**Kick-off: antweight combat robot**

Our arena team needs a radio-controlled robot for the British antweight class: a small two-wheeled combat robot whose weapon is a blade spinning flat. It has to do its damage low down, at wheels and skirts. We build one a year, by hand.

**Class limits**
- 150 g ready to fight.
- Switched off, it fits a 101.6 mm cube in at least one attitude.
- One removable link cuts all power. The weapon is held mechanically while that link is handled.
- Drive to wheels and weapon ends within 1 s of losing the radio. The weapon stops within 60 s.

**Performance**
- Weapon: at least 7 J stored within 6 s of starting, striking no higher than 15 mm above the floor at the front and sides.
- Half a turn on the spot within 0.7 s.
- It keeps driving when flipped.
- Bouts last 3 minutes, indoors and dry, on a floor with seams up to 0.5 mm.

**Knocks and handling**
- The battery stays put in a head-on hit of 200 times gravity.
- A hand may bear on its top with 50 N, and the power link may be pulled with 10 N.

**Must work with**
- Our pit charger, which takes 7.2 V nickel-metal-hydride packs only.
- Our 2.4 GHz transmitters, three channels.

**Shop and suppliers**
We have a model-engineering shop with machining, sheet work, composites, casting, small moulding, welding and an electronics bench. Outside firms do printing, cutting, heat treatment and plating, and hobby dealers supply drives, radio and batteries.

---

## What 150 g and the cube leave room for

A 7.2 V nickel pack is six cells. Half-length AAA cells weigh 5.35 g each with sleeve, so 32 g. A 180-size weapon motor is 32 g with its shaft, and two 9 g-class servos are 17 g. That is 81 g before any structure, wheel or blade, so every made part has to justify its grams.

Robot and blade cannot both lie along one edge of the cube. The blade may be turned across for measuring, and the body can stand on a diagonal.

## Where the blade goes

A disc on top of an upright motor puts the blade above a 32 mm can, twice the allowed height. Hanging the disc under the chassis solves that. A belt to a separate spindle would spare the motor's bearings, but it adds a spindle, bearings and two pulleys. I drive directly.

The nose needs a support. Motor and rotor, 53 g at 62.5 mm ahead of the axle, alone put the balance point 53 × 62.5 / 149 = 22 mm ahead of it, and most of the rest adds to that. A fixed skid on the centreline must stay out of the blade's sweep, which reaches back to 18 mm ahead of the axle, so the robot would tip over it. The skid therefore sits on the rotor itself, under its centre: an acetal dome of 12 mm radius. The chassis leans 4 degrees nose down onto it. The blade then runs 9 to 10 mm above the floor in front and 12 to 13 mm at the sides.

## Spinning up from a small nickel pack

Disc, blade and screws come to about 8.3e-6 kg m². At 13,500 rpm (1,414 rad/s) that stores ½ × 8.3e-6 × 1,414² = 8.3 J, with the tips at 63 m/s.

The motor turns 20,000 rpm unloaded and stalls at 0.022 N m. With 0.65 ohm in the pack, 1.6 A costs 1 V. That leaves about 17,000 rpm and 0.019 N m, so 0.004 N m remains at 13,500 rpm. I estimate skid and air drag at the same figure.

An unlimited stall would draw about 4 A, more than the 3.5 A fuse is rated for. The board therefore holds the motor to 2 A, or 0.007 N m. At that torque throughout, and without drag, the run-up would take 8.3e-6 × 1,414 / 0.007 = 1.7 s. The torque falls off above about 10,000 rpm and drag takes its share, so I estimate 5 s.

## A rotor with its mass at the rim

The disc is 6061 aluminium, 50 mm across and 7.5 mm deep. A plain solid disc of that size would weigh 40 g; with a tapered rim, and hollowed underneath to a 0.8 mm web, it weighs 12 g. It is turned, then hollowed on the mill, because the hollow has flats that leave metal round the blade screws.

The blade is 1 mm spring steel, laser-cut, about 89 mm across, with two opposed hooks. A single tip would need a counterweight. The 7075 hub centres and drives it by a key with two flats, and a spigot centres the disc. One thin M4 nut clamps all three. Two opposed set screws hold the hub on the 2 mm shaft.

The disc's single lock hole is 0.3 g mm out of balance, so the finished rotor is balanced to 0.1 g mm by scraping inside the rim.

## Wheels that work both ways up

The wheels are 57 mm over the tyres, so they reach 28.5 mm above the axle, while pack and power plug reach about 23 mm. Flipped, the robot rolls on the wheels and slides on the motor's tags.

Bare gearmotors would need two reversing drivers on the board. Servos converted to turn continuously bring gears, driver and bearing in one case. With the robot's whole weight on one wheel and a grip of 1, the tyre can use 1.46 N × 28.5 mm = 0.042 N m. The servo gives 0.05 steady and 0.15 stalled.

Each wheel is a thin aluminium cup turned from bar, 6.7 g. The servo's output collar reaches inside it, so the tyre's middle plane lies only 0.5 mm beyond the collar's end.

## One folded sheet, and a pack over the axle

For a single robot a mould makes no sense, and a bolted box spends mass on joints. The chassis is 1.5 mm polycarbonate, cut flat, folded hot into a nose wall and two webs, then drilled. The webs splay at 31 degrees, from the sides of the motor to just inside the wheels. Foam tape packs the motor on three sides.

Two M2 × 4 screws hold the motor from below, through a 1 mm aluminium plate that spreads their load. They enter the can by 1.5 mm, its full tapped wall.

The servos lie flat in notches of the deck, screwed by their ears to two polycarbonate cross rails. Over them a printed PA12 tray carries the cells under two rubber bands. In the 200-times hit the pack pushes 0.034 kg × 200 × 9.81 = 67 N forward. That force acts 15.4 mm above the legs' feet, and the legs stand 27.8 mm apart fore and aft, so the rear screw is pulled with about 37 N.

## Power, radio and leads

The pack feeds a keyed socket on top of the tray, and its plug is the removable link. The board carries the fuse, the weapon's drive and a 5 V converter for receiver and servos. It cuts the weapon 0.2 s after the last pulse, and a second switch opens independently at 0.3 s. Servos without pulses stand still. Their leads pass through the cut-down waist of the rear rail, and no lead crosses a moving joint. Motor, servos, cells, receiver, plugs and screws are bought.

## Building it and changing a motor

1. Screw the rails to the chassis, stick in the pads, and fit the motor.
2. Fit servos, board and receiver, then the banded pack from above.
3. Fit the wheels.
4. Assemble and balance the rotor, push it on the shaft and tighten the set screws.
5. Insert the lock pin, an acetal taper through deck and disc. It goes in before the power plug and comes out after it.

A bent motor comes out after two set screws, two motor screws and one plug.

## Check against the brief

- **150 g:** estimated at 149 g without the lock pin, which is out in a fight. To be tested on the scales; one gram is no real reserve, so any excess must come off the webs or tray.
- **Cube:** met. Tilted 48 degrees, with the blade across and the lock pin out, it takes about 100 × 100 × 99 mm.
- **7 J in 6 s:** estimated 8 J in 5 s, to be tested.
- **Strike height:** met, 13.2 mm at worst.
- **Half turn in 0.7 s:** the tyres run at 0.25 m/s on an 87 mm track, which gives 0.55 s. To be tested.
- **Driving when flipped:** met by geometry, but the blade is then about 46 mm up.
- **3 minutes:** met by calculation. 210 mAh lasts 7.9 minutes at 1.6 A and 3.7 at the 3.4 A peak.
- **Seams:** met upright, since the dome can climb 1.2 mm. On the motor tags, to be tested.
- **Pack in a head-on hit:** not shown. The teeth end 2.25 mm below the cells' axes, so 67 N tips the row with 151 N mm; the bands resist with at most 8 N × 11 mm = 88 N mm. Taller teeth or a firm strap are needed, then a test.
- **Hand load, link pull:** to be tested.
- **Link and weapon lock:** met as drawn: the plug carries the pack's only feed, and the pin reaches 2.2 mm past the disc's web. A deck hole 0.05 mm tight lifts the taper 2.5 mm, so the pin must be fitted to its hole.
- **Signal loss and 60 s stop:** to be tested.
- **Charger:** met on voltage and cell type; it needs a plug to suit the pack's socket.
- **Radio:** band and channels match; pairing with our transmitters is to be tested.

These weak spots stay open:

- The motor's bushes are the rotor's only bearings. At 600 MPa the shaft bends under about 66 N at the blade, so a full hit can cost a motor. Up or down at a tip, about 10 N is enough. The rotor needs a stouter shaft or bearings of its own.
- 0.25 m/s is slow; the servos have torque to spare and no speed.
- The bands resist an upward hit far less than the tray's teeth resist a forward one. A firm strap would answer both.
- The tags are live when they slide on the floor. If metal shorts them, the board cuts the weapon. They need an insulating cap, not yet in the model.
- With both servos stalled during a run-up on a part-used pack, the 5 V rail may sink to about 4.2 V. The receiver needs 3.5 V.

design.py (build123d, millimetres) builds the pieces and their assembly, and ends with product, the parts list, where each made piece names the folder of its shop programs. Its other words: bodies: what moves as one, the first standing still; joins: how the copies of a body hold; joints: a tree, each at 0 in the pose drawn; after: joints that move first; loose: taken away before the rest moves; rolls: how it runs on the floor; cables: drawn only; order: each copy with the way it comes from, and how far; show: about six seconds of the product at work; along: threaded on before the wire is fixed; in_place: wound, tied or threaded where it sits; yearly: how many are made in a year; spec: the ratings, loads, sizes and flows of such a product; drives: what moves each axis; tools: tool points with their payload. Part 1 of 2:

FILE: design.py
"""Antweight combat robot: two servo-driven wheels and an underslung horizontal spinner.

Places are given in the chassis' frame: origin in the middle of the axle, nose toward -x, left wheel at -y.
"""

from math import acos, asin, atan2, copysign, cos, degrees, hypot, radians, sin, sqrt, tan

from build123d import *


# Layout
WIDTH = 96  # over the wheel faces
WEAPON_X = -62.5  # weapon axis
DECK_Z = -3  # top of the chassis plate
LEFT_WHEEL_TURN, RIGHT_WHEEL_TURN, BLADE_TURN = 3, 25, 8

# Wheel and tyre
WHEEL_D, WHEEL_W, WHEEL_WALL, WHEEL_RIM = 55, 9, 0.8, 0.7
WHEEL_CORNER, WHEEL_CHAMFER = 0.4, 0.2
WHEEL_HOLES, WHEEL_HOLE_D, WHEEL_HOLE_CIRCLE = 6, 10, 27.5
WHEEL_BORE, WHEEL_SCREW_HOLE = 5, 1.8
HORN_SCREW_R, HORN_TURN = 7, -30  # the two screws lie midway between holes
TYRE_T, TYRE_SEAM, TYRE_SEAM_TURN = 1, 0.8, 81  # the seam's gap and place, in degrees
AXLE_HEIGHT = WHEEL_D / 2 + TYRE_T

# Sub-micro servo in the standard 9 g case, its ear holes opened for M2
SERVO_L, SERVO_W, SERVO_AXIS = 22.8, 12.2, 6.1  # the output's axis is given from the nearer end
SERVO_UP, SERVO_DOWN = 6.8, 15.9  # case above and below the ears' underside
SERVO_EARS, SERVO_EAR_T, SERVO_EAR_PITCH, SERVO_EAR_HOLE = 32.3, 2.5, 27.8, 2.2
SERVO_COLLAR_D, SERVO_COLLAR_H, SERVO_GEAR_COVER_D = 11.6, 4, 5.6
SERVO_LEAD_Z = 4 - SERVO_DOWN
SERVO_BAY = SERVO_L + 0.5  # the standard window for this case, between the rails and in the chassis
SPLINE_D, SPLINE_TEETH, SPLINE_H = 4.8, 21, 3  # 21-tooth micro servo spline with an M2 screw
HORN_HUB_D, HORN_CAP, HORN_T, HORN_REACH, HORN_PILOT_D, HORN_HOLE = 7.2, 1.2, 1.6, 9, 4.9, 2.2
SERVO_MID = SERVO_AXIS - SERVO_L / 2
SPLINE_TOP = SERVO_UP + SERVO_COLLAR_H + SPLINE_H
SERVO_Y = WIDTH / 2 - WHEEL_WALL - HORN_CAP - SPLINE_TOP  # underside of the ears

# Servo rails
RAIL_L, RAIL_W, RAIL_H = 2 * SERVO_Y, SERVO_EAR_PITCH - SERVO_BAY, -2 * DECK_Z
RAIL_GAP, RAIL_WAIST = 42, 1.5  # cut down between its ends, for the leads
RAIL_SCREW_Y, RAIL_TAP_DEPTH, RAIL_DRILL_DEPTH = 23, 6.2, 7
RAIL_X = SERVO_MID - SERVO_EAR_PITCH / 2, SERVO_MID + SERVO_EAR_PITCH / 2

# Weapon motor: 180-size can with a 2 mm shaft and two M2 holes 12 apart
MOTOR_D, MOTOR_FLATS, MOTOR_L = 20.4, 15.4, 32
MOTOR_BOSS_D, MOTOR_BOSS_H, MOTOR_SCREW_Y = 6.15, 1.6, 6
MOTOR_SCREW_DEPTH, MOTOR_WINDING_Z = 1.5, 2.5  # the tapped end wall, which no screw may pass, and the winding behind it
MOTOR_CAP_D, MOTOR_CAP_H, MOTOR_TAG_Y, MOTOR_TAG_H = 7, 2.5, 8, 3.5
SHAFT_D, SHAFT_L, SHAFT_FLAT = 1.98, 10.5, 0.25
MOTOR_PLATE_L, MOTOR_PLATE_W, MOTOR_PLATE_T, MOTOR_PLATE_HOLE = 19, 12, 1, 6.5  # spreads the screws' load on the polycarbonate
MOTOR_SCREW_L, MOTOR_SCREW_HEAD = 4, 3.8  # ISO 7046 M2, flush in that plate

# Chassis, one folded sheet; its own origin lies on the weapon axis, under the plate
SHEET_T, FOLD_R = 1.5, 1.5
TAPE_T, TAPE_SQUEEZED = 1, 0.7
NOSE_FACE = MOTOR_FLATS / 2 + TAPE_SQUEEZED  # from the weapon axis to the inside of the nose wall
NOSE_W, NOSE_FOLD_W, NOSE_H = 14, 12, 16
WEB_SPLAY = 31
WEB_FACE = MOTOR_D / 2 + TAPE_SQUEEZED  # from the weapon axis to the inside of a web
WEB_FRONT, WEB_FOLD_FRONT, WEB_KNEE, WEB_REAR = -3, -2, 10, 51  # along a web
WEB_H, WEB_REAR_H, SHOULDER_H = 26.5, 5, 4.5
WEB_HOLE_D, WEB_HOLE_SINK, WEB_HOLE_PITCH, WEB_HOLE_FIRST = 5.5, 7.5, 8.4, 4.5  # countersunk from outside
WEB_HOLE_ROWS = (8.6, 4), (17.4, 2)  # height, holes
BOSS_HOLE, M2_HOLE, CORNER_R = 6.2, 2.4, 1  # motor seat and screw holes
SPINE_W, TAIL_W, TAIL_X = 2 * (SERVO_Y - SERVO_DOWN - CORNER_R), 52, 12.5  # the plate runs on between the servos

# Rotor
HUB_TOP, HUB_D, HUB_H, HUB_BORE = -6.4, 10, 4.6, 2
HUB_DRILL, HUB_DRILL_DEPTH = 1.9, 7.8
HUB_TOP_CHAMFER = 0.8
KEYHOLE_D, KEYHOLE_FLATS, KEYHOLE_RELIEF_R = 8, 5.4, 0.85  # in the blade, milled to size
KEYHOLE_CHAMFER, KEYHOLE_CHAMFER_ARC = 0.3, 70  # on its round ends, clears the radius under the hub's shoulder
KEY_H, KEY_PLAY = 0.8, 0.03  # the hub's key centres the blade and drives it
KEY_D, KEY_FLATS = KEYHOLE_D - KEY_PLAY, KEYHOLE_FLATS - KEY_PLAY
SPIGOT_D, SPIGOT_L = 4.97, 4.1  # slides into the disc and centres it
STUD_D, STUD_L, RELIEF_D, RELIEF_W = 4, 6.1, 3, 1.1  # M4 for the disc nut and the skid
HUB_CHAMFER, SET_SCREW_D, SET_SCREW_L = 0.3, 2.5, 4  # set screws
HUB_REAM_DEPTH = HUB_TOP - (DECK_Z - SHAFT_L)  # the shaft stops where the reamed length ends
BLADE_T, BLADE_TIP, BLADE_ROOT_W, BLADE_W = 1, 44.5, 10, 8.6
BLADE_SCREW_X, BLADE_SCREW_Y, BLADE_SCREW_HOLE, BLADE_EAR_R = 21.6, 4, 2.8, 2.6
HOOK_X, HOOK_Y, HOOK_R, HOOK_TIP_Y = 37, -8.2, 8, -2.4
BLADE_BACK_X, BLADE_BACK_R = 33, 14
BEVEL_ANGLE, BEVEL_LAND = 30, 0.2
DISC_D, DISC_FOOT_D, DISC_H, DISC_BAND, DISC_BORE, DISC_CHAMFER = 50, 44.5, 7.5, 2, 5, 0.3
DISC_HOLLOW_D, DISC_WEB, DISC_BOSS_D, DISC_BOSS_H = 42.5, 0.8, 9, 4.2  # hollow underneath
DISC_HOLLOW_FLATS, DISC_HOLLOW_R = 38.4, 6  # the rim stays thick at the blade screws
DISC_TAP_DEPTH, DISC_DRILL_DEPTH = 3.7, 4.5
BLADE_SCREWS = [(i * BLADE_SCREW_X, j * BLADE_SCREW_Y) for i in (1, -1) for j in (1, -1)]
DISC_Z = HUB_TOP - HUB_H - BLADE_T
DISC_NUT_H = 2  # ISO 4035 M4
SKID_D, SKID_H, SKID_R = 12, 6, 12  # acetal, its flat dome rides over floor seams; the floor's drag tightens it
SKID_TAP_DEPTH, SKID_DRILL, SKID_DRILL_DEPTH = 3.5, 3.3, 4.6

# Weapon lock: a taper pin behind the motor sticks in the plate and passes through the disc
LOCK_R, LOCK_TURN, LOCK_HOLE, LOCK_DISC_HOLE = 15.5, 45, 3, 3.4
LOCK_TAPER, LOCK_BELOW, LOCK_ABOVE, LOCK_GRIP_D, LOCK_TOP, LOCK_CHAMFER = 1 / 50, 12, 6, 6, 27, 0.5  # lengths from the top of the plate
LOCK_AT = LOCK_R * cos(radians(LOCK_TURN)), LOCK_R * sin(radians(LOCK_TURN))
LOCK_DISC_TURN = LOCK_TURN - BLADE_TURN - 180

# The chassis leans nose down until the skid meets the floor
SKID_DROP = DISC_BOSS_H + DISC_NUT_H + SKID_H - SKID_R - DISC_Z
LEAN = degrees(asin((AXLE_HEIGHT - SKID_R) / hypot(WEAPON_X, SKID_DROP)) - atan2(SKID_DROP, -WEAPON_X))

# Pack: 1/2 AAA cells, 10.5 x 22
CELLS, CELL_D, CELL_L, SLEEVE_T, PACK_X = 6, 10.5, 22, 0.15, -5
LINK_W, LINK_END_D, LINK_T = 1.2, 3.6, 0.3
BEAD_D, BEAD_H = 3.2, 0.8  # solder on the links' ends
BAND_W, BAND_T, BAND_PITCH, BAND_GRIP = 2, 0.9, 13.6, 0.1

# Cell tray: saddles and teeth hold every cell, three legs are screwed to the plate, a post carries the power socket
TRAY_T, TRAY_L, TRAY_WINDOW, TRAY_NOTCH, TRAY_NOTCH_W = 1.5, 66, 32, 6.7, 3
TOOTH_T, TOOTH_H, TOOTH_FOOT, TOOTH_TOP, TOOTH_PLAY = 1.5, 3, 5.5, 4, 0.3
SADDLE_H, END_STOP_H, END_STOP_L = 2, 2.5, 4
TRAY_FOOT_H, TRAY_FOOT_L, TRAY_FOOT_Y = 1, 3, 30  # on the servos; the bands pass between the two
LEG_D, LEG_Y, LEG_PILOT, LEG_PILOT_DEPTH, LEG_KNEE = 5, 13.5, 1.8, 7.5, 3
POST_L, POST_WALL, POST_BACK, POST_PLAY = 4.5, 1, 1, 0.1
ROW_ENTRY = 60  # the row goes in at this slope, under the post
TRAY_W = CELL_L + TOOTH_PLAY + 2 * TOOTH_T
TRAY_Z = SERVO_W / 2 + TRAY_FOOT_H
TRAY_LEGS = (RAIL_X[0], -LEG_Y), (RAIL_X[0], LEG_Y), (RAIL_X[1], 0)
CELL_Z = TRAY_Z + TRAY_T + CELL_D / 2
CELL_Y = [CELL_D * ((CELLS - 1) / 2 - k) for k in range(CELLS)]

# Foam tape: length, width
NOSE_PAD = 13.4, 11
SIDE_PAD, SIDE_PAD_TOP = (5.4, 14.5), 21.5
BOARD_PAD_L, BOARD_PAD_NOTCH = 19, (3, 8)
RECEIVER_PAD, RECEIVER_PAD_T = (13, 12), 2

# Electrics on the plate lie square to the left web: places are (along it, inward) from the weapon axis
BOARD_AT, BOARD_L, BOARD_W, BOARD_T = (15, -9), 23, 25, 0.8  # outline and parts
MOTOR_SOCKET_AT, MOTOR_PIN_PITCH = (8.7, 5.3), 2.2  # on the board, its mouth up
POWER_PADS = (18, 13.2), (18, 9)  # plus, minus
RADIO_PADS = (21, 16.8), (21, 13.2), (21, 9.6)  # pulses, 5 V, ground
RECEIVER_AT, RECEIVER_L, RECEIVER_W, RECEIVER_T = (13, 23.8), 18, 13, 0.8  # outline and plugs
RECEIVER_CAN_AT, RECEIVER_CAN_D, RECEIVER_CAN_H = (9.4, 2.6), 6.3, 9
RECEIVER_LAMP_AT, RECEIVER_LAMP_D, RECEIVER_LAMP_H = (11.2, -4.6), 3, 10.5
AERIAL_L = 31  # a quarter wave at 2.4 GHz
RADIO_PLUG, RADIO_PLUG_PITCH, RADIO_PLUG_Z, RADIO_PLUG_IN = (8, 2.6, 6.4), 4, 4.5, 4
POWER_SOCKET, POWER_PLUG, POWER_PLUG_IN = (13, 4.6, 3.4), (15, 3.8, 2.6), 4.5
POWER_SOCKET_AT, POWER_SOCKET_TURN = (-3.3, 33, CELL_Z + CELL_D / 2 + 0.5), -102
MOTOR_SOCKET, MOTOR_PLUG, MOTOR_PLUG_IN = (2.2, 6, 6.5), (3.6, 4.6, 5), 1.6
PLUG_GRIP = 0.04
BOARD_Z = DECK_Z + TAPE_T
POWER_WIRE, PACK_WIRE, RADIO_WIRE = 1.5, 1.3, 0.9

ON_FLOOR = Align.CENTER, Align.CENTER, Align.MIN
HANGING = Align.CENTER, Align.CENTER, Align.MAX


def by_web(along, inward):
    """Plan position, from the weapon axis, of a point given along the left web and inward from it."""
    a = radians(WEB_SPLAY)
    return along * cos(a) + inward * sin(a), inward * cos(a) - along * sin(a)


def drill_point(d):
    return d / 2 / tan(radians(59))


def blind_hole(thread_d, thread_depth, drill_d, drill_depth):
    """The room of a tapped or reamed blind hole that runs down from z = 0."""
    with BuildPart(mode=Mode.PRIVATE) as hole:
        with BuildSketch(Plane.XZ):
            Polygon((0, 0), (0, -drill_depth - drill_point(drill_d)), (drill_d / 2, -drill_depth), (drill_d / 2, -thread_depth),
                    (thread_d / 2, -thread_depth), (thread_d / 2, 0), align=None)
        revolve(axis=Axis.Z)
    return hole.part


# ---------------------------------------------------------------- chassis

def floor_corners():
    """The flat floor between the folds, from the nose round the left side."""
    fold = FOLD_R - WEB_FACE
    web_end = by_web(WEB_REAR, fold)
    front, rear = RAIL_X[0] + RAIL_W / 2 - WEAPON_X, RAIL_X[1] - RAIL_W / 2 - WEAPON_X
    side = SERVO_Y - 0.2
    return [(FOLD_R - NOSE_FACE, -NOSE_FOLD_W / 2), by_web(WEB_FOLD_FRONT, fold), web_end,
            (web_end[0] + (-side - web_end[1]) * tan(radians(WEB_SPLAY)), -side), (front, -side), (front, -SPINE_W / 2),
            (rear, -SPINE_W / 2), (rear, -TAIL_W / 2), (TAIL_X - WEAPON_X, -TAIL_W / 2)]


def floor_sketch():
    left = floor_corners()
    with BuildSketch(mode=Mode.PRIVATE) as floor:
        Polygon(*left, *[(x, -y) for x, y in reversed(left)], align=None)
        fillet([v for v in floor.vertices() if v.X > left[4][0] - 0.1], CORNER_R)
    return floor.sketch


def floor_holes():
    """(x, y, diameter): the motor's seat, the lock, and the screws of motor, rails and tray."""
    screws = [(WEAPON_X, s * MOTOR_SCREW_Y) for s in (1, -1)] + [(x, s * RAIL_SCREW_Y) for x in RAIL_X for s in (1, -1)] + list(TRAY_LEGS)
    return [(0, 0, BOSS_HOLE), (*LOCK_AT, LOCK_HOLE), *[(x - WEAPON_X, y, M2_HOLE) for x, y in screws]]


def web_holes():
    """The mouths of the holes on the outside of both webs, z pointing out."""
    return [Rot(0, 0, s * WEB_SPLAY) * Pos(WEB_HOLE_FIRST + k * WEB_HOLE_PITCH, s * (WEB_FACE + SHEET_T), h) * Rot(-s * 90, 0, 0)
            for s in (-1, 1) for h, count in WEB_HOLE_ROWS for k in range(count)]


def web_sketch():
    """A side web above its fold: x along it, y the height from the plate's underside."""
    foot = SHEET_T + FOLD_R
    with BuildSketch(mode=Mode.PRIVATE) as web:
        Polygon((WEB_FOLD_FRONT, foot), (WEB_REAR, foot), (WEB_REAR, WEB_REAR_H), (WEB_KNEE, WEB_H), (WEB_FRONT, WEB_H),
                (WEB_FRONT, SHOULDER_H), align=None)
        fillet([v for v in web.vertices() if v.Y > SHOULDER_H + 0.1], CORNER_R)
    return web.sketch


def nose_sketch():
    foot = SHEET_T + FOLD_R
    half = (NOSE_FOLD_W / 2, foot), (NOSE_W / 2, SHOULDER_H), (NOSE_W / 2, NOSE_H)
    with BuildSketch(mode=Mode.PRIVATE) as nose:
        Polygon(*half, *[(-x, y) for x, y in reversed(half)], align=None)
        fillet(nose.vertices().group_by(Axis.Y)[-1], CORNER_R)
    return nose.sketch


def folded_wall(sketch, face, start, end):
    """A wall along x with its fold, its inside at y = -face."""
    with BuildPart(mode=Mode.PRIVATE) as wall:
        with BuildSketch(Plane.XZ.offset(face)):
            add(sketch)
        extrude(amount=SHEET_T)
        with BuildSketch(Plane.YZ.offset(start)):
            with Locations((FOLD_R - face, SHEET_T + FOLD_R)):
                Circle(FOLD_R + SHEET_T)
                Circle(FOLD_R, mode=Mode.SUBTRACT)
                Rectangle(2 * face, 2 * face, align=Align.MAX, mode=Mode.INTERSECT)
        extrude(amount=end - start)
    return wall.part


def make_chassis():
    floor = floor_sketch()
    web = folded_wall(web_sketch(), WEB_FACE, WEB_FOLD_FRONT, WEB_REAR).rotate(Axis.Z, -WEB_SPLAY)
    nose = folded_wall(nose_sketch(), NOSE_FACE, -NOSE_FOLD_W / 2, NOSE_FOLD_W / 2).rotate(Axis.Z, -90)
    with BuildPart() as chassis:
        extrude(floor, SHEET_T, dir=(0, 0, 1))
        add(nose)
        add(web)
        mirror(web, Plane.XZ)
        for x, y, d in floor_holes():
            with Locations((x, y, SHEET_T)):
                Hole(d / 2, SHEET_T)
        with Locations(*web_holes()):
            CounterSinkHole(WEB_HOLE_D / 2, WEB_HOLE_SINK / 2, SHEET_T, 90)
    return chassis.part


def motor_plate_sketch():
    with BuildSketch(mode=Mode.PRIVATE) as plate:
        SlotOverall(MOTOR_PLATE_L, MOTOR_PLATE_W, rotation=90)
        Circle(MOTOR_PLATE_HOLE / 2, mode=Mode.SUBTRACT)
    return plate.sketch


def make_motor_plate():
    outline = motor_plate_sketch()
    with BuildPart() as plate:
        extrude(outline, MOTOR_PLATE_T, dir=(0, 0, 1))
        with Locations(*[(0, s * MOTOR_SCREW_Y, MOTOR_PLATE_T) for s in (1, -1)]):
            CounterSinkHole(M2_HOLE / 2, MOTOR_SCREW_HEAD / 2, MOTOR_PLATE_T, 90)
    return plate.part


def make_servo_rail():
    ear_hole = blind_hole(2, RAIL_TAP_DEPTH, 1.6, RAIL_DRILL_DEPTH)
    with BuildPart() as rail:
        Box(RAIL_L, RAIL_W, RAIL_H, align=ON_FLOOR)
        with Locations((0, 0, RAIL_WAIST)):
            Box(RAIL_GAP, RAIL_W, RAIL_H, align=ON_FLOOR, mode=Mode.SUBTRACT)
        with Locations((RAIL_SCREW_Y, 0, RAIL_H), (-RAIL_SCREW_Y, 0, RAIL_H)):
            Hole(1)  # M2
        with GridLocations(LEG_Y, 0, 3, 1):
            Hole(M2_HOLE / 2)  # for the tray's screws; both rails are drilled alike
        with Locations(*[Location((s * RAIL_L / 2, 0, RAIL_H / 2), (0, s * 90, 0)) for s in (1, -1)]):
            add(ear_hole, mode=Mode.SUBTRACT)
    return rail.part


def make_cell_tray():
    """The middle of its floor's underside is the origin."""
    tongue, frame = BAND_PITCH - TRAY_NOTCH_W, BAND_PITCH + TRAY_NOTCH_W
    saddle, leg_z = (TRAY_W - frame) / 2, DECK_Z + RAIL_WAIST - TRAY_Z
    legs = [(x - PACK_X, y) for x, y in TRAY_LEGS]
    socket_place = TRAY.inverse() * POWER_SOCKET_PLACE
    with BuildPart() as tray:
        with BuildSketch():
            Rectangle(TRAY_W, TRAY_L)
            RectangleRounded(frame, TRAY_WINDOW, 2, mode=Mode.SUBTRACT)
            with GridLocations(BAND_PITCH, TRAY_L, 2, 2):
                RectangleRounded(TRAY_NOTCH_W, 2 * TRAY_NOTCH, 0.4, mode=Mode.SUBTRACT)  # the bands hook into these
        extrude(amount=TRAY_T)
        with GridLocations(frame + saddle, 0, 2, 1):
            Box(saddle, TRAY_L, TRAY_T + SADDLE_H, align=ON_FLOOR)
        with GridLocations(0, TRAY_L - END_STOP_L, 1, 2):
            Box(tongue, END_STOP_L, TRAY_T + END_STOP_H, align=ON_FLOOR)
        with GridLocations(0, 2 * TRAY_FOOT_Y, 1, 2):
            Box(tongue, TRAY_FOOT_L, TRAY_FOOT_H, align=HANGING)
        with Locations(socket_place * Pos(-POST_BACK, 0, POWER_SOCKET[2])):
            Box(POST_L, POWER_SOCKET[1] + 2 * POST_WALL, socket_place.position.Z + POWER_SOCKET[2], align=(Align.MIN, Align.CENTER, Align.MAX))
        with Locations(socket_place):
            Box(POST_L, POWER_SOCKET[1] + POST_PLAY, POWER_SOCKET[2], align=(Align.MIN, Align.CENTER, Align.MIN), mode=Mode.SUBTRACT)
        with BuildSketch(Plane.YZ):  # the cells' seats, open the way that the row comes in
            for y in CELL_Y:
                slope = radians(ROW_ENTRY)
                SlotCenterPoint((y - cos(slope) * CELL_D / 4, CELL_Z - TRAY_Z + sin(slope) * CELL_D / 4), (y, CELL_Z - TRAY_Z), CELL_D)
        extrude(amount=TRAY_W, both=True, mode=Mode.SUBTRACT)
        for x in (-TRAY_W / 2, TRAY_W / 2 - TOOTH_T):
            with BuildSketch(Plane.YZ.offset(x)):  # a tooth before and behind each valley stops the cells on both its sides
                with Locations((0, TRAY_T)):
                    with GridLocations(CELL_D, 0, CELLS + 1, 1):
                        Trapezoid(TOOTH_FOOT, TOOTH_H, degrees(atan2(2 * TOOTH_H, TOOTH_FOOT - TOOTH_TOP)), align=(Align.CENTER, Align.MIN))
                Rectangle(TRAY_L, 2 * CELL_D, mode=Mode.INTERSECT)
            extrude(amount=TOOTH_T)
        with GridLocations(frame + saddle, 0, 2, 1):  # two beams lie on the servos
            Box(saddle, 2 * CELL_Y[0] + TRAY_FOOT_L, TRAY_FOOT_H, align=HANGING)
        with Locations(((frame + saddle) / 2, 0)):  # the rear one is deeper at its single leg; the leads pass under the other
            Box(saddle, TRAY_WINDOW, LEG_KNEE, align=HANGING)
        for x, y in legs:
            with Locations((x, y, leg_z)):
                Cylinder(LEG_D / 2, TRAY_T - leg_z, align=ON_FLOOR)
            with Locations(((x + copysign(frame / 2, x)) / 2, y, -LEG_KNEE)):
                Box(abs(x) - frame / 2, LEG_D, LEG_KNEE + TRAY_T, align=ON_FLOOR)
            with Locations(Location((x, y, leg_z), (180, 0, 0))):
                CounterSinkHole(LEG_PILOT / 2, M2_HOLE / 2, LEG_PILOT_DEPTH, 90)
    return tray.part


def tape(length, width, thickness=TAPE_T):
    with BuildPart() as pad:
        with BuildSketch():
            RectangleRounded(length, width, 0.5)
        extrude(amount=thickness)
    return pad.part


def make_nose_pad():
    return tape(*NOSE_PAD)


def make_side_pad():
    return tape(*SIDE_PAD)


def make_receiver_pad():
    return tape(*RECEIVER_PAD, RECEIVER_PAD_T)


def make_board_pad():
    with BuildPart() as pad:
        with BuildSketch() as outline:
            Rectangle(BOARD_PAD_L, BOARD_W, align=Align.MIN)
            with Locations((BOARD_PAD_L, (POWER_PADS[0][1] + POWER_PADS[1][1]) / 2)):
                Rectangle(*BOARD_PAD_NOTCH, align=(Align.MAX, Align.CENTER), mode=Mode.SUBTRACT)  # clears the power leads' joints
            fillet(outline.vertices(), 0.5)
        extrude(amount=TAPE_T)
    return pad.part


# ---------------------------------------------------------------- wheels

def make_wheel():
    """A thin cup: its face on z = 0, open toward +z."""
    with BuildPart() as wheel:
        Cylinder(WHEEL_D / 2, WHEEL_W, align=ON_FLOOR)
        chamfer(wheel.edges().filter_by(GeomType.CIRCLE), WHEEL_CHAMFER)
        with Locations((0, 0, WHEEL_WALL)):
            Cylinder(WHEEL_D / 2 - WHEEL_RIM, WHEEL_W, align=ON_FLOOR, mode=Mode.SUBTRACT)
        fillet(wheel.edges().filter_by(GeomType.CIRCLE).filter_by_position(Axis.Z, WHEEL_WALL - 0.1, WHEEL_WALL + 0.1), WHEEL_CORNER)
        Hole(WHEEL_BORE / 2)
        with PolarLocations(WHEEL_HOLE_CIRCLE / 2, WHEEL_HOLES):
            Hole(WHEEL_HOLE_D / 2)
        with PolarLocations(HORN_SCREW_R, 2, start_angle=HORN_TURN):
            Hole(WHEEL_SCREW_HOLE / 2)
    return wheel.part


def make_tyre():
    """A rubber strip wrapped round the rim, its butt seam at +x."""
    with BuildPart() as tyre:
        with BuildSketch(Plane.XZ.rotated((0, 0, TYRE_SEAM / 2))):
            with Locations((WHEEL_D / 2, 0)):
                Rectangle(TYRE_T, WHEEL_W, align=Align.MIN)
        revolve(axis=Axis.Z, revolution_arc=360 - TYRE_SEAM)
    return tyre.part


def make_servo_case():
    """The ears' underside on z = 0, the output along z."""
    with BuildPart() as case:
        with Locations((SERVO_MID, 0, -SERVO_DOWN)):
            Box(SERVO_L, SERVO_W, SERVO_UP + SERVO_DOWN, align=ON_FLOOR)
        fillet(case.edges().filter_by(Axis.Z), 0.6)
        for z in (3.6, 3.5 - SERVO_DOWN):  # seams between lid, middle and floor
            with BuildSketch(Plane.XY.offset(z)):
                with Locations((SERVO_MID, 0)):
                    Rectangle(SERVO_L + 1, SERVO_W + 1)
                    RectangleRounded(SERVO_L - 0.4, SERVO_W - 0.4, 0.4, mode=Mode.SUBTRACT)
            extrude(amount=0.25, mode=Mode.SUBTRACT)
        with BuildSketch():
            with Locations((SERVO_MID, 0)):
                RectangleRounded(SERVO_EARS, SERVO_W, 1)
                with GridLocations(SERVO_EAR_PITCH, 0, 2, 1):
                    Circle(SERVO_EAR_HOLE / 2, mode=Mode.SUBTRACT)
        extrude(amount=SERVO_EAR_T)
        with BuildSketch(Plane.XY.offset(SERVO_UP)):
            Circle(SERVO_COLLAR_D / 2)
            with Locations((-SERVO_COLLAR_D / 2 - 0.8, 0)):
                Circle(SERVO_GEAR_COVER_D / 2)
        extrude(amount=SERVO_COLLAR_H)
        with Locations((0, 0, SERVO_UP + SERVO_COLLAR_H)):
            Hole(SPLINE_D / 2 + 0.05, SERVO_COLLAR_H)
        with BuildSketch(Plane.XY.offset(-SERVO_DOWN)):  # the four case screws, sunk in the floor
            with Locations((SERVO_MID, 0)):
                with GridLocations(SERVO_L - 3.6, SERVO_W - 3.6, 2, 2):
                    Circle(1.3)
                    Circle(1, mode=Mode.SUBTRACT)
                    Rectangle(1.4, 0.35)
        extrude(amount=0.5, mode=Mode.SUBTRACT)
    return case.part


def spline_sketch():
    with BuildSketch(mode=Mode.PRIVATE) as spline:
        Circle(SPLINE_D / 2)
        with PolarLocations(SPLINE_D / 2, SPLINE_TEETH):
            Rectangle(0.5, 0.3, mode=Mode.SUBTRACT)
    return spline.sketch


def make_servo_output():
    spline = spline_sketch()
    with BuildPart() as output:
        with Locations((0, 0, SERVO_UP + 0.1)):
            Cylinder(SPLINE_D / 2, SERVO_COLLAR_H + 0.2, align=ON_FLOOR)
        with BuildSketch(Plane.XY.offset(SPLINE_TOP)):
            add(spline)
        extrude(amount=-SPLINE_H)
        with Locations((0, 0, SPLINE_TOP)):
            Hole(1, 5.5)  # M2
    return output.part


def make_servo_horn():
    """Two arms along x; the wheel lies on z = 0, on the pilot."""
    spline = spline_sketch()
    with BuildPart() as horn:
        with BuildSketch():
            SlotOverall(2 * HORN_REACH, 4.2)
        extrude(amount=-HORN_T)
        Cylinder(HORN_HUB_D / 2, HORN_CAP + SPLINE_H - 0.5, align=HANGING)
        Cylinder(HORN_PILOT_D / 2, WHEEL_WALL, align=ON_FLOOR)
        chamfer(horn.edges().group_by(Axis.Z)[-1], 0.2)
        with BuildSketch(Plane.XY.offset(-HORN_CAP)):
            add(spline)
        extrude(amount=-SPLINE_H, mode=Mode.SUBTRACT)
        Hole(HORN_HOLE / 2)
        with GridLocations(2 * HORN_SCREW_R, 0, 2, 1):
            Hole(WHEEL_SCREW_HOLE / 2)
    return horn.part


# ---------------------------------------------------------------- weapon

def make_weapon_motor():
    """Its face on z = 0, the can above it, flats toward x."""
    with BuildPart() as motor:
        with BuildSketch() as can:
            Circle(MOTOR_D / 2)
            Rectangle(MOTOR_FLATS, MOTOR_D + 1, mode=Mode.INTERSECT)
            fillet(can.vertices(), 1)
        extrude(amount=MOTOR_L)
        fillet(motor.edges().group_by(Axis.Z)[0], 0.8)
        with BuildSketch(Plane.XY.offset(MOTOR_L)):  # the end cap lies sunk in the can
            offset(can.sketch, -0.7)
        extrude(amount=-0.5, mode=Mode.SUBTRACT)
        with Locations((0, 0, MOTOR_L - 0.5)):
            Cylinder(MOTOR_CAP_D / 2, MOTOR_CAP_H + 0.5, align=ON_FLOOR)  # rear bearing
        fillet(motor.edges().group_by(Axis.Z)[-1], 0.8)
        with Locations((0, MOTOR_TAG_Y, MOTOR_L - 0.5), (0, -MOTOR_TAG_Y, MOTOR_L - 0.5)):
            Cylinder(1.3, 0.8, align=ON_FLOOR)
            Box(1.8, 0.4, MOTOR_TAG_H + 0.5, align=ON_FLOOR)  # upside down the nose slides on the tags; the board cuts out if metal shorts them
            with Locations((0, 0, 2.3)):
                Sphere(1.25)  # soldered joint
        Cylinder(MOTOR_BOSS_D / 2, MOTOR_BOSS_H, align=HANGING)
        with Locations((0, 0, -MOTOR_BOSS_H)):
            Cylinder(SHAFT_D / 2 + 0.02, MOTOR_L + MOTOR_BOSS_H, align=ON_FLOOR, mode=Mode.SUBTRACT)
        with GridLocations(0, 2 * MOTOR_SCREW_Y, 1, 2):
            Cylinder(1, MOTOR_WINDING_Z, align=ON_FLOOR, mode=Mode.SUBTRACT)  # M2
    return motor.part


def make_motor_shaft():
    with BuildPart() as shaft:
        with Locations((0, 0, -SHAFT_L)):
            Cylinder(SHAFT_D / 2, SHAFT_L + MOTOR_L - 0.1, align=ON_FLOOR)
        with Locations((0, SHAFT_D / 2, HUB_TOP - DECK_Z - HUB_H / 2)):
            Box(SHAFT_D, 2 * SHAFT_FLAT, HUB_H - 1, mode=Mode.SUBTRACT)  # flat for a set screw
    return shaft.part


def hub_profile():
    """(radius, z) from the top of the hub down to the end of its stud; z = 0 is the shoulder on the blade."""
    c, end = HUB_CHAMFER, -SPIGOT_L - STUD_L
    return [(HUB_D / 2 - HUB_TOP_CHAMFER, HUB_H), (HUB_D / 2, HUB_H - HUB_TOP_CHAMFER), (HUB_D / 2, 0), (KEY_D / 2, 0),
            (KEY_D / 2, -KEY_H), (SPIGOT_D / 2, -KEY_H), (SPIGOT_D / 2, c - SPIGOT_L),
            (SPIGOT_D / 2 - c, -SPIGOT_L), (RELIEF_D / 2, -SPIGOT_L), (RELIEF_D / 2, -SPIGOT_L - RELIEF_W),
            (STUD_D / 2, -SPIGOT_L - RELIEF_W), (STUD_D / 2, end + 0.5), (STUD_D / 2 - 0.5, end)]


def make_hub():
    profile = hub_profile()
    bore = blind_hole(HUB_BORE, HUB_REAM_DEPTH, HUB_DRILL, HUB_DRILL_DEPTH)
    with BuildPart() as hub:
        with BuildSketch(Plane.XZ):
            Polygon(*reversed([(0, HUB_H), *profile, (0, profile[-1][1])]), align=None)
        revolve(axis=Axis.Z)
        with GridLocations(0, KEY_FLATS + KEY_D, 1, 2):
            Box(KEY_D, KEY_D, KEY_H, align=HANGING, mode=Mode.SUBTRACT)
        with Locations((0, 0, HUB_H)):
            add(bore, mode=Mode.SUBTRACT)
            CounterSinkHole(HUB_DRILL / 2, HUB_BORE / 2 + HUB_CHAMFER, 1, 90)
        with Locations(Location((0, 0, HUB_H / 2), (90, 0, 0))):
            Hole(SET_SCREW_D / 2)  # two set screws face each other and keep the balance
    return hub.part


def disc_profile():
    """(radius, z) round the rim, from the top face down."""
    return [(DISC_D / 2 - DISC_CHAMFER, 0), (DISC_D / 2, -DISC_CHAMFER), (DISC_D / 2, -DISC_BAND), (DISC_FOOT_D / 2, -DISC_H)]


def hollow_sketch():
    with BuildSketch(mode=Mode.PRIVATE) as hollow:
        Circle(DISC_HOLLOW_D / 2)
        Rectangle(DISC_HOLLOW_FLATS, DISC_D, mode=Mode.INTERSECT)
        fillet(hollow.vertices(), DISC_HOLLOW_R)
    return hollow.sketch


def make_disc():
    screw_hole, hollow = blind_hole(2.5, DISC_TAP_DEPTH, 2.05, DISC_DRILL_DEPTH), hollow_sketch()
    with BuildPart() as disc:
        with BuildSketch(Plane.XZ):
            Polygon(*reversed([(0, 0), *disc_profile(), (0, -DISC_H)]), align=None)
        revolve(axis=Axis.Z)
        with BuildSketch(Plane.XY.offset(-DISC_WEB)):
            add(hollow)
        extrude(amount=-DISC_H, mode=Mode.SUBTRACT)
        Cylinder(DISC_BOSS_D / 2, DISC_BOSS_H, align=HANGING)
        CounterSinkHole(DISC_BORE / 2, DISC_BORE / 2 + DISC_CHAMFER, DISC_H, 90)
        with Locations(*BLADE_SCREWS):
            add(screw_hole, mode=Mode.SUBTRACT)
        with PolarLocations(LOCK_R, 1, start_angle=LOCK_DISC_TURN):
            Hole(LOCK_DISC_HOLE / 2)
    return disc.part


def make_skid_nut():
    """Its face on z = 0, the dome below."""
    rim = SKID_R - SKID_H - sqrt(SKID_R**2 - (SKID_D / 2) ** 2)
    with BuildPart() as skid:
        with BuildSketch(Plane.XZ):
            with BuildLine():
                Polyline((0, -SKID_H), (0, 0), (SKID_D / 2, 0), (SKID_D / 2, rim))
                RadiusArc((SKID_D / 2, rim), (0, -SKID_H), SKID_R)
            make_face()
        revolve(axis=Axis.Z)
        Hole(SKID_DRILL / 2, SKID_DRILL_DEPTH)
        Hole(STUD_D / 2, SKID_TAP_DEPTH)  # M4
    return skid.part


def lock_pin_profile():
    """(radius, z) from the point up to the grip; at z = 0 the taper fills the hole in the plate."""
    c, tip, root = LOCK_CHAMFER, (LOCK_HOLE - LOCK_TAPER * LOCK_BELOW) / 2, (LOCK_HOLE + LOCK_TAPER * LOCK_ABOVE) / 2
    return [(tip - c, -LOCK_BELOW), (tip + LOCK_TAPER * c / 2, c - LOCK_BELOW), (root, LOCK_ABOVE),
            (LOCK_GRIP_D / 2, LOCK_ABOVE + LOCK_GRIP_D / 2 - root)]


def make_lock_pin():
    with BuildPart() as pin:
        with BuildSketch(Plane.XZ):
            Polygon((0, -LOCK_BELOW), *lock_pin_profile(), (LOCK_GRIP_D / 2, LOCK_TOP), (0, LOCK_TOP), align=None)
        revolve(axis=Axis.Z)
    return pin.part


def keyhole_sketch(stock=0):
    """Round ends and two flats; as milled, with no stock left, its corners are relieved for the key's."""
    with BuildSketch(mode=Mode.PRIVATE) as keyhole:
        Circle(KEYHOLE_D / 2 - stock)
        Rectangle(2 * KEYHOLE_D, KEYHOLE_FLATS - 2 * stock, mode=Mode.INTERSECT)
        if not stock:
            corner = Vector(sqrt(KEYHOLE_D**2 - KEYHOLE_FLATS**2) / 2, KEYHOLE_FLATS / 2)
            relief = corner - (corner.normalized() + Vector(0, 1)).normalized() * (KEYHOLE_RELIEF_R - 0.15)
            with GridLocations(2 * relief.X, 2 * relief.Y, 2, 2):
                Circle(KEYHOLE_RELIEF_R)
    return keyhole.sketch


def blade_sketch(stock=0):
    """Two hooked tips, opposite each other."""
    shoulder = HOOK_X - sqrt(HOOK_R**2 - (BLADE_W / 2 + HOOK_Y) ** 2), -BLADE_W / 2
    throat = HOOK_X + sqrt(HOOK_R**2 - (HOOK_TIP_Y - HOOK_Y) ** 2), HOOK_TIP_Y
    tip, back = (BLADE_TIP + 0.5, HOOK_TIP_Y), (BLADE_BACK_X, BLADE_W / 2)
    with BuildSketch(mode=Mode.PRIVATE) as half:
        with BuildLine():
            Polyline(back, (0, BLADE_ROOT_W / 2), (0, -BLADE_ROOT_W / 2), shoulder)
            RadiusArc(shoulder, throat, HOOK_R)
            Line(throat, tip)
            RadiusArc(tip, back, -BLADE_BACK_R)
        make_face()
        fillet(half.vertices().sort_by(Axis.X)[-1], 0.5)
        fillet(half.vertices().sort_by_distance((*shoulder, 0))[0], 3)
    keyhole = keyhole_sketch(stock)
    with BuildSketch(mode=Mode.PRIVATE) as blade:
        with PolarLocations(0, 2):
            add(half.sketch)
        with Locations(*BLADE_SCREWS):
            Circle(BLADE_EAR_R)
        fillet([v for v in blade.vertices() if 0.1 < abs(abs(v.X) - BLADE_SCREW_X) < BLADE_EAR_R + 0.1], 1)
        with Locations(*BLADE_SCREWS):
            Circle(BLADE_SCREW_HOLE / 2, mode=Mode.SUBTRACT)
        add(keyhole, mode=Mode.SUBTRACT)
    return blade.sketch


def make_blade():
    outline, rise, c = blade_sketch(), BLADE_T - BEVEL_LAND, KEYHOLE_CHAMFER
    with BuildPart() as blade:
        extrude(outline, BLADE_T, dir=(0, 0, 1))
        with Locations((HOOK_X, HOOK_Y, BEVEL_LAND), (-HOOK_X, -HOOK_Y, BEVEL_LAND)):  # ground edges of the hooks
            Cone(HOOK_R + 0.01, HOOK_R + rise / tan(radians(BEVEL_ANGLE)), rise, align=ON_FLOOR, mode=Mode.SUBTRACT)
        for turn in (0, 180):  # the keyhole's round ends are chamfered; the flats drive with their full height
            with BuildSketch(Plane.XZ.rotated((0, 0, turn - KEYHOLE_CHAMFER_ARC / 2))):
                with Locations((KEYHOLE_D / 2, BLADE_T)):
                    Polygon((-c, -2 * c), (c, 0), (-c, 0), align=None)
            revolve(axis=Axis.Z, revolution_arc=KEYHOLE_CHAMFER_ARC, mode=Mode.SUBTRACT)
    return blade.part


# ---------------------------------------------------------------- pack

def make_cell():
    """Along z about its middle, the plus button at +z."""
    r, end = CELL_D / 2 - SLEEVE_T, CELL_L / 2
    with BuildPart() as cell:
        with BuildSketch(Plane.XZ):
            Polygon((0, -end), (4, -end), (4.2, 0.3 - end), (r, 0.3 - end), (r, end - 0.5), (3.3, end - 0.5), (3.1, end - 0.9),
                    (2.4, end - 0.9), (2.1, end), (0, end), align=None)
        revolve(axis=Axis.Z)
    return cell.part


def make_cell_sleeve():
    r, end = CELL_D / 2 - SLEEVE_T, CELL_L / 2
    with BuildPart() as sleeve:
        with Locations((0, 0, 0.3 - end - SLEEVE_T)):
            Cylinder(CELL_D / 2, CELL_L - 0.8 + 2 * SLEEVE_T, align=ON_FLOOR)
        fillet(sleeve.edges().filter_by(GeomType.CIRCLE), 0.25)
        with Locations((0, 0, 0.3 - end)):
            Cylinder(r, CELL_L - 0.8, align=ON_FLOOR, mode=Mode.SUBTRACT)
        Cylinder(4, CELL_L, align=ON_FLOOR, mode=Mode.SUBTRACT)
        Cylinder(4.6, CELL_L, align=HANGING, mode=Mode.SUBTRACT)
    return sleeve.part


def make_cell_link():
    with BuildPart() as link:
        with BuildSketch():
            Rectangle(CELL_D, LINK_W)
            with GridLocations(CELL_D, 0, 2, 1):
                Circle(LINK_END_D / 2)
        extrude(amount=LINK_T)
    return link.part


def make_solder_bead():
    with BuildPart() as bead:
        with BuildSketch(Plane.XZ):
            with BuildLine():
                Polyline((0, BEAD_H), (0, 0), (BEAD_D / 2, 0))
                TangentArc((0, BEAD_H), (BEAD_D / 2, 0), tangent=(1, 0))
            make_face()
        revolve(axis=Axis.Z)
    return bead.part


def make_rubber_band():
    """Stretched round the cell row and the tray: x along the row, y up from the cells' axes."""
    r, x = CELL_D / 2 - BAND_GRIP, CELL_Y[0]
    foot = TRAY_L / 2 - TRAY_NOTCH, TRAY_Z - CELL_Z + BAND_GRIP
    leaves = atan2(foot[1], foot[0] - x) + acos(r / hypot(foot[0] - x, foot[1]))
    side = x + r * cos(leaves), r * sin(leaves)
    with BuildPart() as band:
        with BuildSketch(Plane.XY.offset(-BAND_W / 2)) as loop:
            with BuildLine():
                Polyline((0, foot[1]), foot, side)
                ThreePointArc(side, (x + r, 0), (x, r))
                Line((x, r), (0, r))
                mirror(about=Plane.YZ)
            inside = make_face()
            offset(amount=BAND_T)
            add(inside, mode=Mode.SUBTRACT)
        extrude(amount=BAND_W)
    return band.part


# ---------------------------------------------------------------- electrics

def make_control_board():
    with BuildPart() as board:
        with BuildSketch():
            RectangleRounded(BOARD_L, BOARD_W, CORNER_R, align=Align.MIN)
            with Locations(*POWER_PADS):
                Circle(0.85 / 2, mode=Mode.SUBTRACT)
            with Locations(*RADIO_PADS):
                Circle(0.6 / 2, mode=Mode.SUBTRACT)
        extrude(amount=BOARD_T)
    return board.part


def plug_body(length, width, height, grip=0):
    """A plug along +x from its nose, keyed by one cut corner; narrower by the grip, it is the room in its socket."""
    with BuildPart(mode=Mode.PRIVATE) as plug:
        with BuildSketch(Plane.YZ) as section:
            Rectangle(width - grip, height)
            chamfer(section.vertices().group_by(Axis.Y)[-1].sort_by(Axis.X)[-1], 0.3 * min(width, height))
        extrude(amount=length)
    return plug.part


def plug(length, width, height):
    body = plug_body(length, width, height)
    with BuildPart() as housing:
        add(body)
        chamfer(housing.faces().sort_by(Axis.X)[0].edges(), 0.2)
    return housing.part


def make_radio_plug():
    return plug(*RADIO_PLUG)


def make_power_plug():
    return plug(*POWER_PLUG)


def make_motor_plug():
    return plug(*MOTOR_PLUG)


def socket(size, plug_size, depth):
    """A socket from x = 0 to its mouth at +x, standing on z = 0."""
    room = plug_body(*plug_size, PLUG_GRIP)
    with BuildPart() as housing:
        Box(*size, align=(Align.MIN, Align.CENTER, Align.MIN))
        with Locations((size[0] - depth, 0, size[2] / 2)):
            add(room, mode=Mode.SUBTRACT)
    return housing.part


def make_power_socket():
    return socket(POWER_SOCKET, POWER_PLUG, POWER_PLUG_IN)


def make_motor_socket():
    return socket(MOTOR_SOCKET, MOTOR_PLUG, MOTOR_PLUG_IN)


def make_receiver():
    """A bare board from x = 0, with three keyed sockets at its far end."""
    room = plug_body(*RADIO_PLUG, PLUG_GRIP)
    with BuildPart() as receiver:
        Box(RECEIVER_L, RECEIVER_W, RECEIVER_T, align=(Align.MIN, Align.CENTER, Align.MIN))
        with Locations((RECEIVER_L, 0, RECEIVER_T)):
            Box(RADIO_PLUG_IN + 1, RECEIVER_W, RADIO_PLUG[2] + 1, align=(Align.MAX, Align.CENTER, Align.MIN))
        with Locations(*[(RECEIVER_L - RADIO_PLUG_IN, k * RADIO_PLUG_PITCH, RADIO_PLUG_Z) for k in (-1, 0, 1)]):
            add(room, mode=Mode.SUBTRACT)
        with Locations((4.5, -3, RECEIVER_T)):
            Box(5, 5, 0.9, align=ON_FLOOR)  # radio chip
        with Locations((3.5, 2, RECEIVER_T)):
            Box(3.2, 2.5, 0.8, align=ON_FLOOR)  # crystal
    return receiver.part


def make_receiver_can():
    """The receiver's smoothing capacitor."""
    with BuildPart() as can:
        Cylinder(RECEIVER_CAN_D / 2, RECEIVER_CAN_H, align=ON_FLOOR)
        fillet(can.edges().group_by(Axis.Z)[-1], 0.5)
    return can.part


def make_receiver_lamp():
    """The receiver's link lamp, on its spacer."""
    with BuildPart() as lamp:
        Cylinder(RECEIVER_LAMP_D / 2, RECEIVER_LAMP_H, align=ON_FLOOR)
        fillet(lamp.edges().group_by(Axis.Z)[-1], 0.45 * RECEIVER_LAMP_D)
    return lamp.part


# ---------------------------------------------------------------- standard parts

def pan_screw(d, length):
    """ISO 7045."""
    head_h = {1.6: 1.3, 2: 1.6, 2.5: 2.1}[d]
    with BuildPart() as screw:
        with BuildSketch(Plane.XZ):
            with BuildLine():
                Polyline((0.6 * d, head_h), (0, head_h), (0, -length), (0.38 * d, -length), (d / 2, 0.12 * d - length), (d / 2, 0), (d, 0), (d, 0.42 * head_h))
                RadiusArc((d, 0.42 * head_h), (0.6 * d, head_h), -0.7 * d)
            make_face()
        revolve(axis=Axis.Z)
        with BuildSketch(Plane.XY.offset(head_h)):
            Rectangle(d, 0.24 * d)
            Rectangle(0.24 * d, d)
        extrude(amount=-0.6 * head_h, mode=Mode.SUBTRACT)
    return screw.part


def make_motor_screw():
    """ISO 7046 M2, the top of its head on z = 0."""
    r = MOTOR_SCREW_HEAD / 2
    with BuildPart() as screw:
        with BuildSketch(Plane.XZ):
            Polygon((0, 0), (0, -MOTOR_SCREW_L), (0.8, -MOTOR_SCREW_L), (1, 0.2 - MOTOR_SCREW_L), (1, 1 - r), (r, 0), align=None)
        revolve(axis=Axis.Z)
        with BuildSketch():
            Rectangle(1.9, 0.5)
            Rectangle(0.5, 1.9)
        extrude(amount=-0.8, mode=Mode.SUBTRACT)
    return screw.part


def make_tray_screw():
    """Pan-head tapping screw 2.2 x 9.5."""
    with BuildPart() as screw:
        with BuildSketch(Plane.XZ):
            with BuildLine():
                Polyline((1.4, 1.8), (0, 1.8), (0, -9.5), (0.2, -9.5), (1.1, -7.7), (1.1, 0), (2.1, 0), (2.1, 0.9))
                RadiusArc((2.1, 0.9), (1.4, 1.8), -1.2)
            make_face()
        revolve(axis=Axis.Z)
        with BuildSketch(Plane.XY.offset(1.8)):
            Rectangle(2.2, 0.5)
            Rectangle(0.5, 2.2)
        extrude(amount=-1.1, mode=Mode.SUBTRACT)
    return screw.part


def make_set_screw():
    """ISO 4026."""
    with BuildPart() as screw:
        Cylinder(SET_SCREW_D / 2, SET_SCREW_L, align=HANGING)
        chamfer(screw.edges().group_by(Axis.Z)[0], 0.3)
        with BuildSketch():
            RegularPolygon(1.3 / 2, 6, major_radius=False)
        extrude(amount=-1.5, mode=Mode.SUBTRACT)
    return screw.part


def make_horn_nut():
    """ISO 4032 M1.6."""
    with BuildPart() as nut:
        with BuildSketch():
            RegularPolygon(1.6, 6, major_radius=False)
        extrude(amount=1.3)
        with BuildSketch(Plane.XZ):
            Polygon((0.8, 0), (1.6, 0), (1.9, 0.2), (1.9, 1.1), (1.6, 1.3), (0.8, 1.3), align=None)
        revolve(axis=Axis.Z, mode=Mode.INTERSECT)
    return nut.part


def make_disc_nut():
    """ISO 4035 M4."""
    with BuildPart() as nut:
        with BuildSketch():
            RegularPolygon(3.5, 6, major_radius=False)
        extrude(amount=DISC_NUT_H)
        with BuildSketch(Plane.XZ):
            Polygon((2, 0), (3.5, 0), (4.1, 0.45), (4.1, DISC_NUT_H - 0.45), (3.5, DISC_NUT_H), (2, DISC_NUT_H), align=None)
        revolve(axis=Axis.Z, mode=Mode.INTERSECT)
    return nut.part


# ---------------------------------------------------------------- places

BODY = Pos(0, 0, AXLE_HEIGHT) * Rot(0, -LEAN, 0)
NOSE = BODY * Pos(WEAPON_X, 0, 0)
LEFT_WEB, RIGHT_WEB = NOSE * Rot(0, 0, -WEB_SPLAY), NOSE * Rot(0, 0, WEB_SPLAY)
ROTOR = NOSE * Rot(0, 0, 180 + BLADE_TURN)
LOCK = NOSE * Pos(*LOCK_AT, DECK_Z)
TRAY = BODY * Pos(PACK_X, 0, TRAY_Z)
SERVOS = [BODY * Rot(-s * 90, 0, 0) * Pos(0, 0, SERVO_Y) for s in (-1, 1)]  # left, right; +z points outward
WHEELS = [BODY * Rot(0, turn - 90, 0) * Rot(s * 90, 0, 0) * Pos(0, 0, -WIDTH / 2) for s, turn in ((-1, LEFT_WHEEL_TURN), (1, RIGHT_WHEEL_TURN))]
HORNS = [wheel * Rot(0, 0, HORN_TURN) * Pos(0, 0, WHEEL_WALL) * Rot(180, 0, 0) for wheel in WHEELS]
CELL_PLACES = [BODY * Pos(PACK_X, y, CELL_Z) * Rot(0, 90 if k % 2 else -90, 0) for k, y in enumerate(CELL_Y)]
LINK_PLACES = [BODY * Pos(PACK_X, y - CELL_D / 2, CELL_Z) * Rot(0, 90 if k % 2 else -90, 90) * Pos(0, 0, CELL_L / 2) for k, y in enumerate(CELL_Y[:-1])]
BOARD = LEFT_WEB * Pos(*BOARD_AT, BOARD_Z)
MOTOR_SOCKET_PLACE = BOARD * Pos(*MOTOR_SOCKET_AT, BOARD_T) * Rot(0, -90, 0) * Pos(0, 0, -MOTOR_SOCKET[2] / 2)
RECEIVER = LEFT_WEB * Pos(*RECEIVER_AT, DECK_Z + RECEIVER_PAD_T)
RADIO_PLUGS = [RECEIVER * Pos(RECEIVER_L - RADIO_PLUG_IN, k * RADIO_PLUG_PITCH, RADIO_PLUG_Z) for k in (0, 1, -1)]  # left servo, right servo, board
POWER_SOCKET_PLACE = BODY * Pos(*POWER_SOCKET_AT) * Rot(0, 0, POWER_SOCKET_TURN)
POWER_PLUG_PLACE = POWER_SOCKET_PLACE * Pos(POWER_SOCKET[0] - POWER_PLUG_IN, 0, POWER_SOCKET[2] / 2)
MOTOR_PLUG_PLACE = MOTOR_SOCKET_PLACE * Pos(MOTOR_SOCKET[0] - MOTOR_PLUG_IN, 0, MOTOR_SOCKET[2] / 2)


def at(place, x=0, y=0, z=0):
    return (place * Pos(x, y, z)).position


def way(place, x, y, z):
    return list(at(place, x, y, z) - at(place))

def wire(d, colour, corners, radius=None):
    """A lead along straight runs through these corners, each rounded to the radius where the runs leave room."""
    radius = radius or 3.2 * d
    runs = [b - a for a, b in zip(corners, corners[1:])]
    turns = [radians(a.get_angle(b)) for a, b in zip(runs, runs[1:])]
    wanted = [0, *(radius * tan(turn / 2) for turn in turns), 0]
    room = [min(1, run.length / (a + b)) for run, a, b in zip(runs, wanted, wanted[1:])]
    points = [(corners[0], runs[0])]
    for k, turn in enumerate(turns):
        a, b, cut = runs[k].normalized(), runs[k + 1].normalized(), wanted[k + 1] * min(room[k], room[k + 1])
        middle = corners[k + 1] + (b - a).normalized() * cut * tan(turn / 4)
        points += [(corners[k + 1] - a * cut, a), (middle, a + b), (corners[k + 1] + b * cut, b)]
    points.append((corners[-1], runs[-1]))
    points = [p for p, q in zip(points, points[1:]) if (p[0] - q[0]).length > 0.05] + points[-1:]
    return {"d": d, "finish": f"{colour} plastic", "through": [["chassis", list(p), list(v.normalized())] for p, v in points]}


def harness():
    on_body = lambda *points: [at(BODY, *p) for p in points]
    on_board = lambda pad, z=0: at(BOARD, *pad, BOARD_T + z)
    out_of_power_plug = lambda y: [at(POWER_PLUG_PLACE, POWER_PLUG[0] + x, y, 0) for x in (0, 3)]
    under_socket = lambda y: [at(POWER_SOCKET_PLACE, POWER_SOCKET[0] - 1.4, y, 0)]
    into_motor_plug = lambda s, back: [at(MOTOR_PLUG_PLACE, MOTOR_PLUG[0] - 1, s * MOTOR_PIN_PITCH / 2, MOTOR_PLUG[2] / 2 + z) for z in (back, 0)]
    into_radio_plug = lambda k, core, back: [at(RADIO_PLUGS[k], RADIO_PLUG[0] + x, 0, 1.1 * core) for x in (back, 0)]
    tag_z, cell_rear, lead_y = DECK_Z + MOTOR_L + 1.8, PACK_X + CELL_L / 2, SERVO_Y + SERVO_LEAD_Z
    valley, loop, low, high = CELL_Y[0] - CELL_D / 2, cell_rear + 4.5, CELL_Z + 2.8, CELL_Z + 4.2
    cores = (-1, "#c8701e"), (0, "#8c1e1e"), (1, "#3c2418")  # pulses, 5 V, ground
    aerial = [at(RECEIVER, 1, 5.4, RECEIVER_T + z) for z in (0, AERIAL_L / 3)]
    aerial.append(aerial[1] + Vector(way(BODY, -4, 1, 2)).normalized() * AERIAL_L * 2 / 3)
    return [
        # pack socket to the end cells, along the valley under the rear band
        wire(PACK_WIRE, "#202020", under_socket(-1) + on_body((-7, valley, low), (loop, valley, low), (loop, CELL_Y[0] + 2, CELL_Z - 1), (cell_rear, CELL_Y[0] + 2, CELL_Z - 1))),
        wire(PACK_WIRE, "#8c1e1e", under_socket(1) + on_body((-4.5, valley, high), (loop, valley, high), (loop, valley - 4, 10), (loop, CELL_Y[-1], CELL_Z), (cell_rear, CELL_Y[-1], CELL_Z))),
        # power plug to the board
        wire(POWER_WIRE, "#d8285a", out_of_power_plug(0.8) + on_body((-13, -1, 22.5), (-18, -13, 18), (-27, -13.5, 6.5)) + [on_board(POWER_PADS[0], 4), on_board(POWER_PADS[0])], 9),
        wire(POWER_WIRE, "#5a78c8", out_of_power_plug(-0.8) + on_body((-15, -1, 20.8), (-21.3, -14, 17), (-25, -16.8, 8.5)) + [on_board(POWER_PADS[1], 4.5), on_board(POWER_PADS[1])], 9),
        # motor tags to the motor plug
        wire(POWER_WIRE, "#d8285a", [at(NOSE, 1.1, MOTOR_TAG_Y - 0.5, tag_z), at(NOSE, 6.5, 4, tag_z - 0.6), at(NOSE, 9.2, -4.5, tag_z - 0.6), at(NOSE, 9.6, -5.5, 12)] + into_motor_plug(1, 10)),
        wire(PACK_WIRE, "#d8d2c0", [at(NOSE, 0.5, -MOTOR_TAG_Y - 1.1, tag_z), at(NOSE, 2, -11.2, tag_z - 1.2), at(NOSE, 2, -11.2, 18)] + into_motor_plug(-1, 10)),
        # three-core leads: both servos and the board to the receiver
        *[wire(RADIO_WIRE, colour, on_body((SERVO_AXIS, s * lead_y, core * RADIO_WIRE), (SERVO_AXIS + 3.2, s * lead_y, core * RADIO_WIRE), (SERVO_AXIS + 3.2, s * 9, 0.5 + core * RADIO_WIRE))
               + into_radio_plug(k, core, 8)) for k, s in enumerate((-1, 1)) for core, colour in cores],
        *[wire(RADIO_WIRE, colour, [on_board(pad), on_board(pad, 4.7 + 1.1 * core)] + into_radio_plug(2, core, 7.4))
          for pad, (core, colour) in zip(RADIO_PADS, cores)],
        # aerial, at its full length in the open over the right web, away from cells and power leads
        wire(RADIO_WIRE, "#202020", aerial),
    ]


if __name__ == "__main__":
    rail, side_pad, band = make_servo_rail(), make_side_pad(), make_rubber_band()
    case, output, horn, wheel, tyre = make_servo_case(), make_servo_output(), make_servo_horn(), make_wheel(), make_tyre()
    horn_nut, motor_screw, tray_screw, bead = make_horn_nut(), make_motor_screw(), make_tray_screw(), make_solder_bead()
    cell, sleeve, link, radio_plug, set_screw = make_cell(), make_cell_sleeve(), make_cell_link(), make_radio_plug(), make_set_screw()
    m16x4, m2x6, m2x8, m25x4 = pan_screw(1.6, 4), pan_screw(2, 6), pan_screw(2, 8), pan_screw(2.5, 4)
    under_plate = Pos(0, 0, DECK_Z - SHEET_T) * Rot(180, 0, 0)
    side_pad_at = WEB_FRONT + 0.2 + SIDE_PAD[0] / 2, SIDE_PAD_TOP - SIDE_PAD[1] / 2
    assembly = Compound(children=[
        NOSE * Pos(0, 0, DECK_Z - SHEET_T) * make_chassis(),  # Chassis-1
        *[BODY * Pos(x, 0, DECK_Z) * Rot(0, 0, 90) * rail for x in RAIL_X],  # Servo rail
        *[BODY * Pos(x, s * RAIL_SCREW_Y) * under_plate * m2x6 for x in RAIL_X for s in (-1, 1)],  # Rail screw
        NOSE * Pos(-NOSE_FACE, 0, DECK_Z + FOLD_R + NOSE_PAD[1] / 2) * Rot(0, 90, 90) * make_nose_pad(),  # Nose pad-1
        *[web * Pos(side_pad_at[0], s * WEB_FACE, side_pad_at[1]) * Rot(s * 90, 0, 0) * side_pad for s, web in ((-1, LEFT_WEB), (1, RIGHT_WEB))],  # Side pad
        NOSE * Pos(0, 0, DECK_Z) * make_weapon_motor(),  # Weapon motor-1
        NOSE * under_plate * make_motor_plate(),  # Motor plate-1
        *[NOSE * Pos(0, s * MOTOR_SCREW_Y, -MOTOR_PLATE_T) * under_plate * motor_screw for s in (-1, 1)],  # Motor screw
        ROTOR * Pos(0, 0, DECK_Z) * make_motor_shaft(),  # Motor shaft-1
        ROTOR * Pos(0, 0, HUB_TOP - HUB_H) * make_hub(),  # Hub-1
        *[ROTOR * Pos(0, 0, HUB_TOP - HUB_H / 2) * Rot(-s * 90, 0, 0) * Pos(0, 0, SHAFT_D / 2 - flat + SET_SCREW_L) * set_screw for s, flat in ((1, SHAFT_FLAT), (-1, 0))],  # Set screw
        ROTOR * Pos(0, 0, DISC_Z) * make_blade(),  # Blade-1
        ROTOR * Pos(0, 0, DISC_Z) * make_disc(),  # Disc-1
        *[ROTOR * Pos(x, y, DISC_Z + BLADE_T) * m25x4 for x, y in BLADE_SCREWS],  # Blade screw
        ROTOR * Pos(0, 0, DISC_Z - DISC_BOSS_H - DISC_NUT_H) * make_disc_nut(),  # Disc nut-1
        ROTOR * Pos(0, 0, DISC_Z - DISC_BOSS_H - DISC_NUT_H) * make_skid_nut(),  # Skid nut-1
        LOCK * make_lock_pin(),  # Lock pin-1
        *[place * case for place in SERVOS],  # Servo case
        *[place * Pos(x, 0, SERVO_EAR_T) * m2x8 for place in SERVOS for x in RAIL_X],  # Servo screw
        *[place * Pos(0, 0, -SPLINE_TOP - HORN_CAP) * output for place in HORNS],  # Servo output
        *[place * horn for place in HORNS],  # Servo horn
        *[place * wheel for place in WHEELS],  # Wheel
        *[place * Rot(0, 0, -TYRE_SEAM_TURN) * tyre for place in WHEELS],  # Tyre
        *[place * Pos(s * HORN_SCREW_R, 0, WHEEL_WALL) * m16x4 for place in HORNS for s in (1, -1)],  # Horn screw
        *[place * Pos(s * HORN_SCREW_R, 0, -HORN_T) * Rot(180, 0, 0) * horn_nut for place in HORNS for s in (1, -1)],  # Horn nut
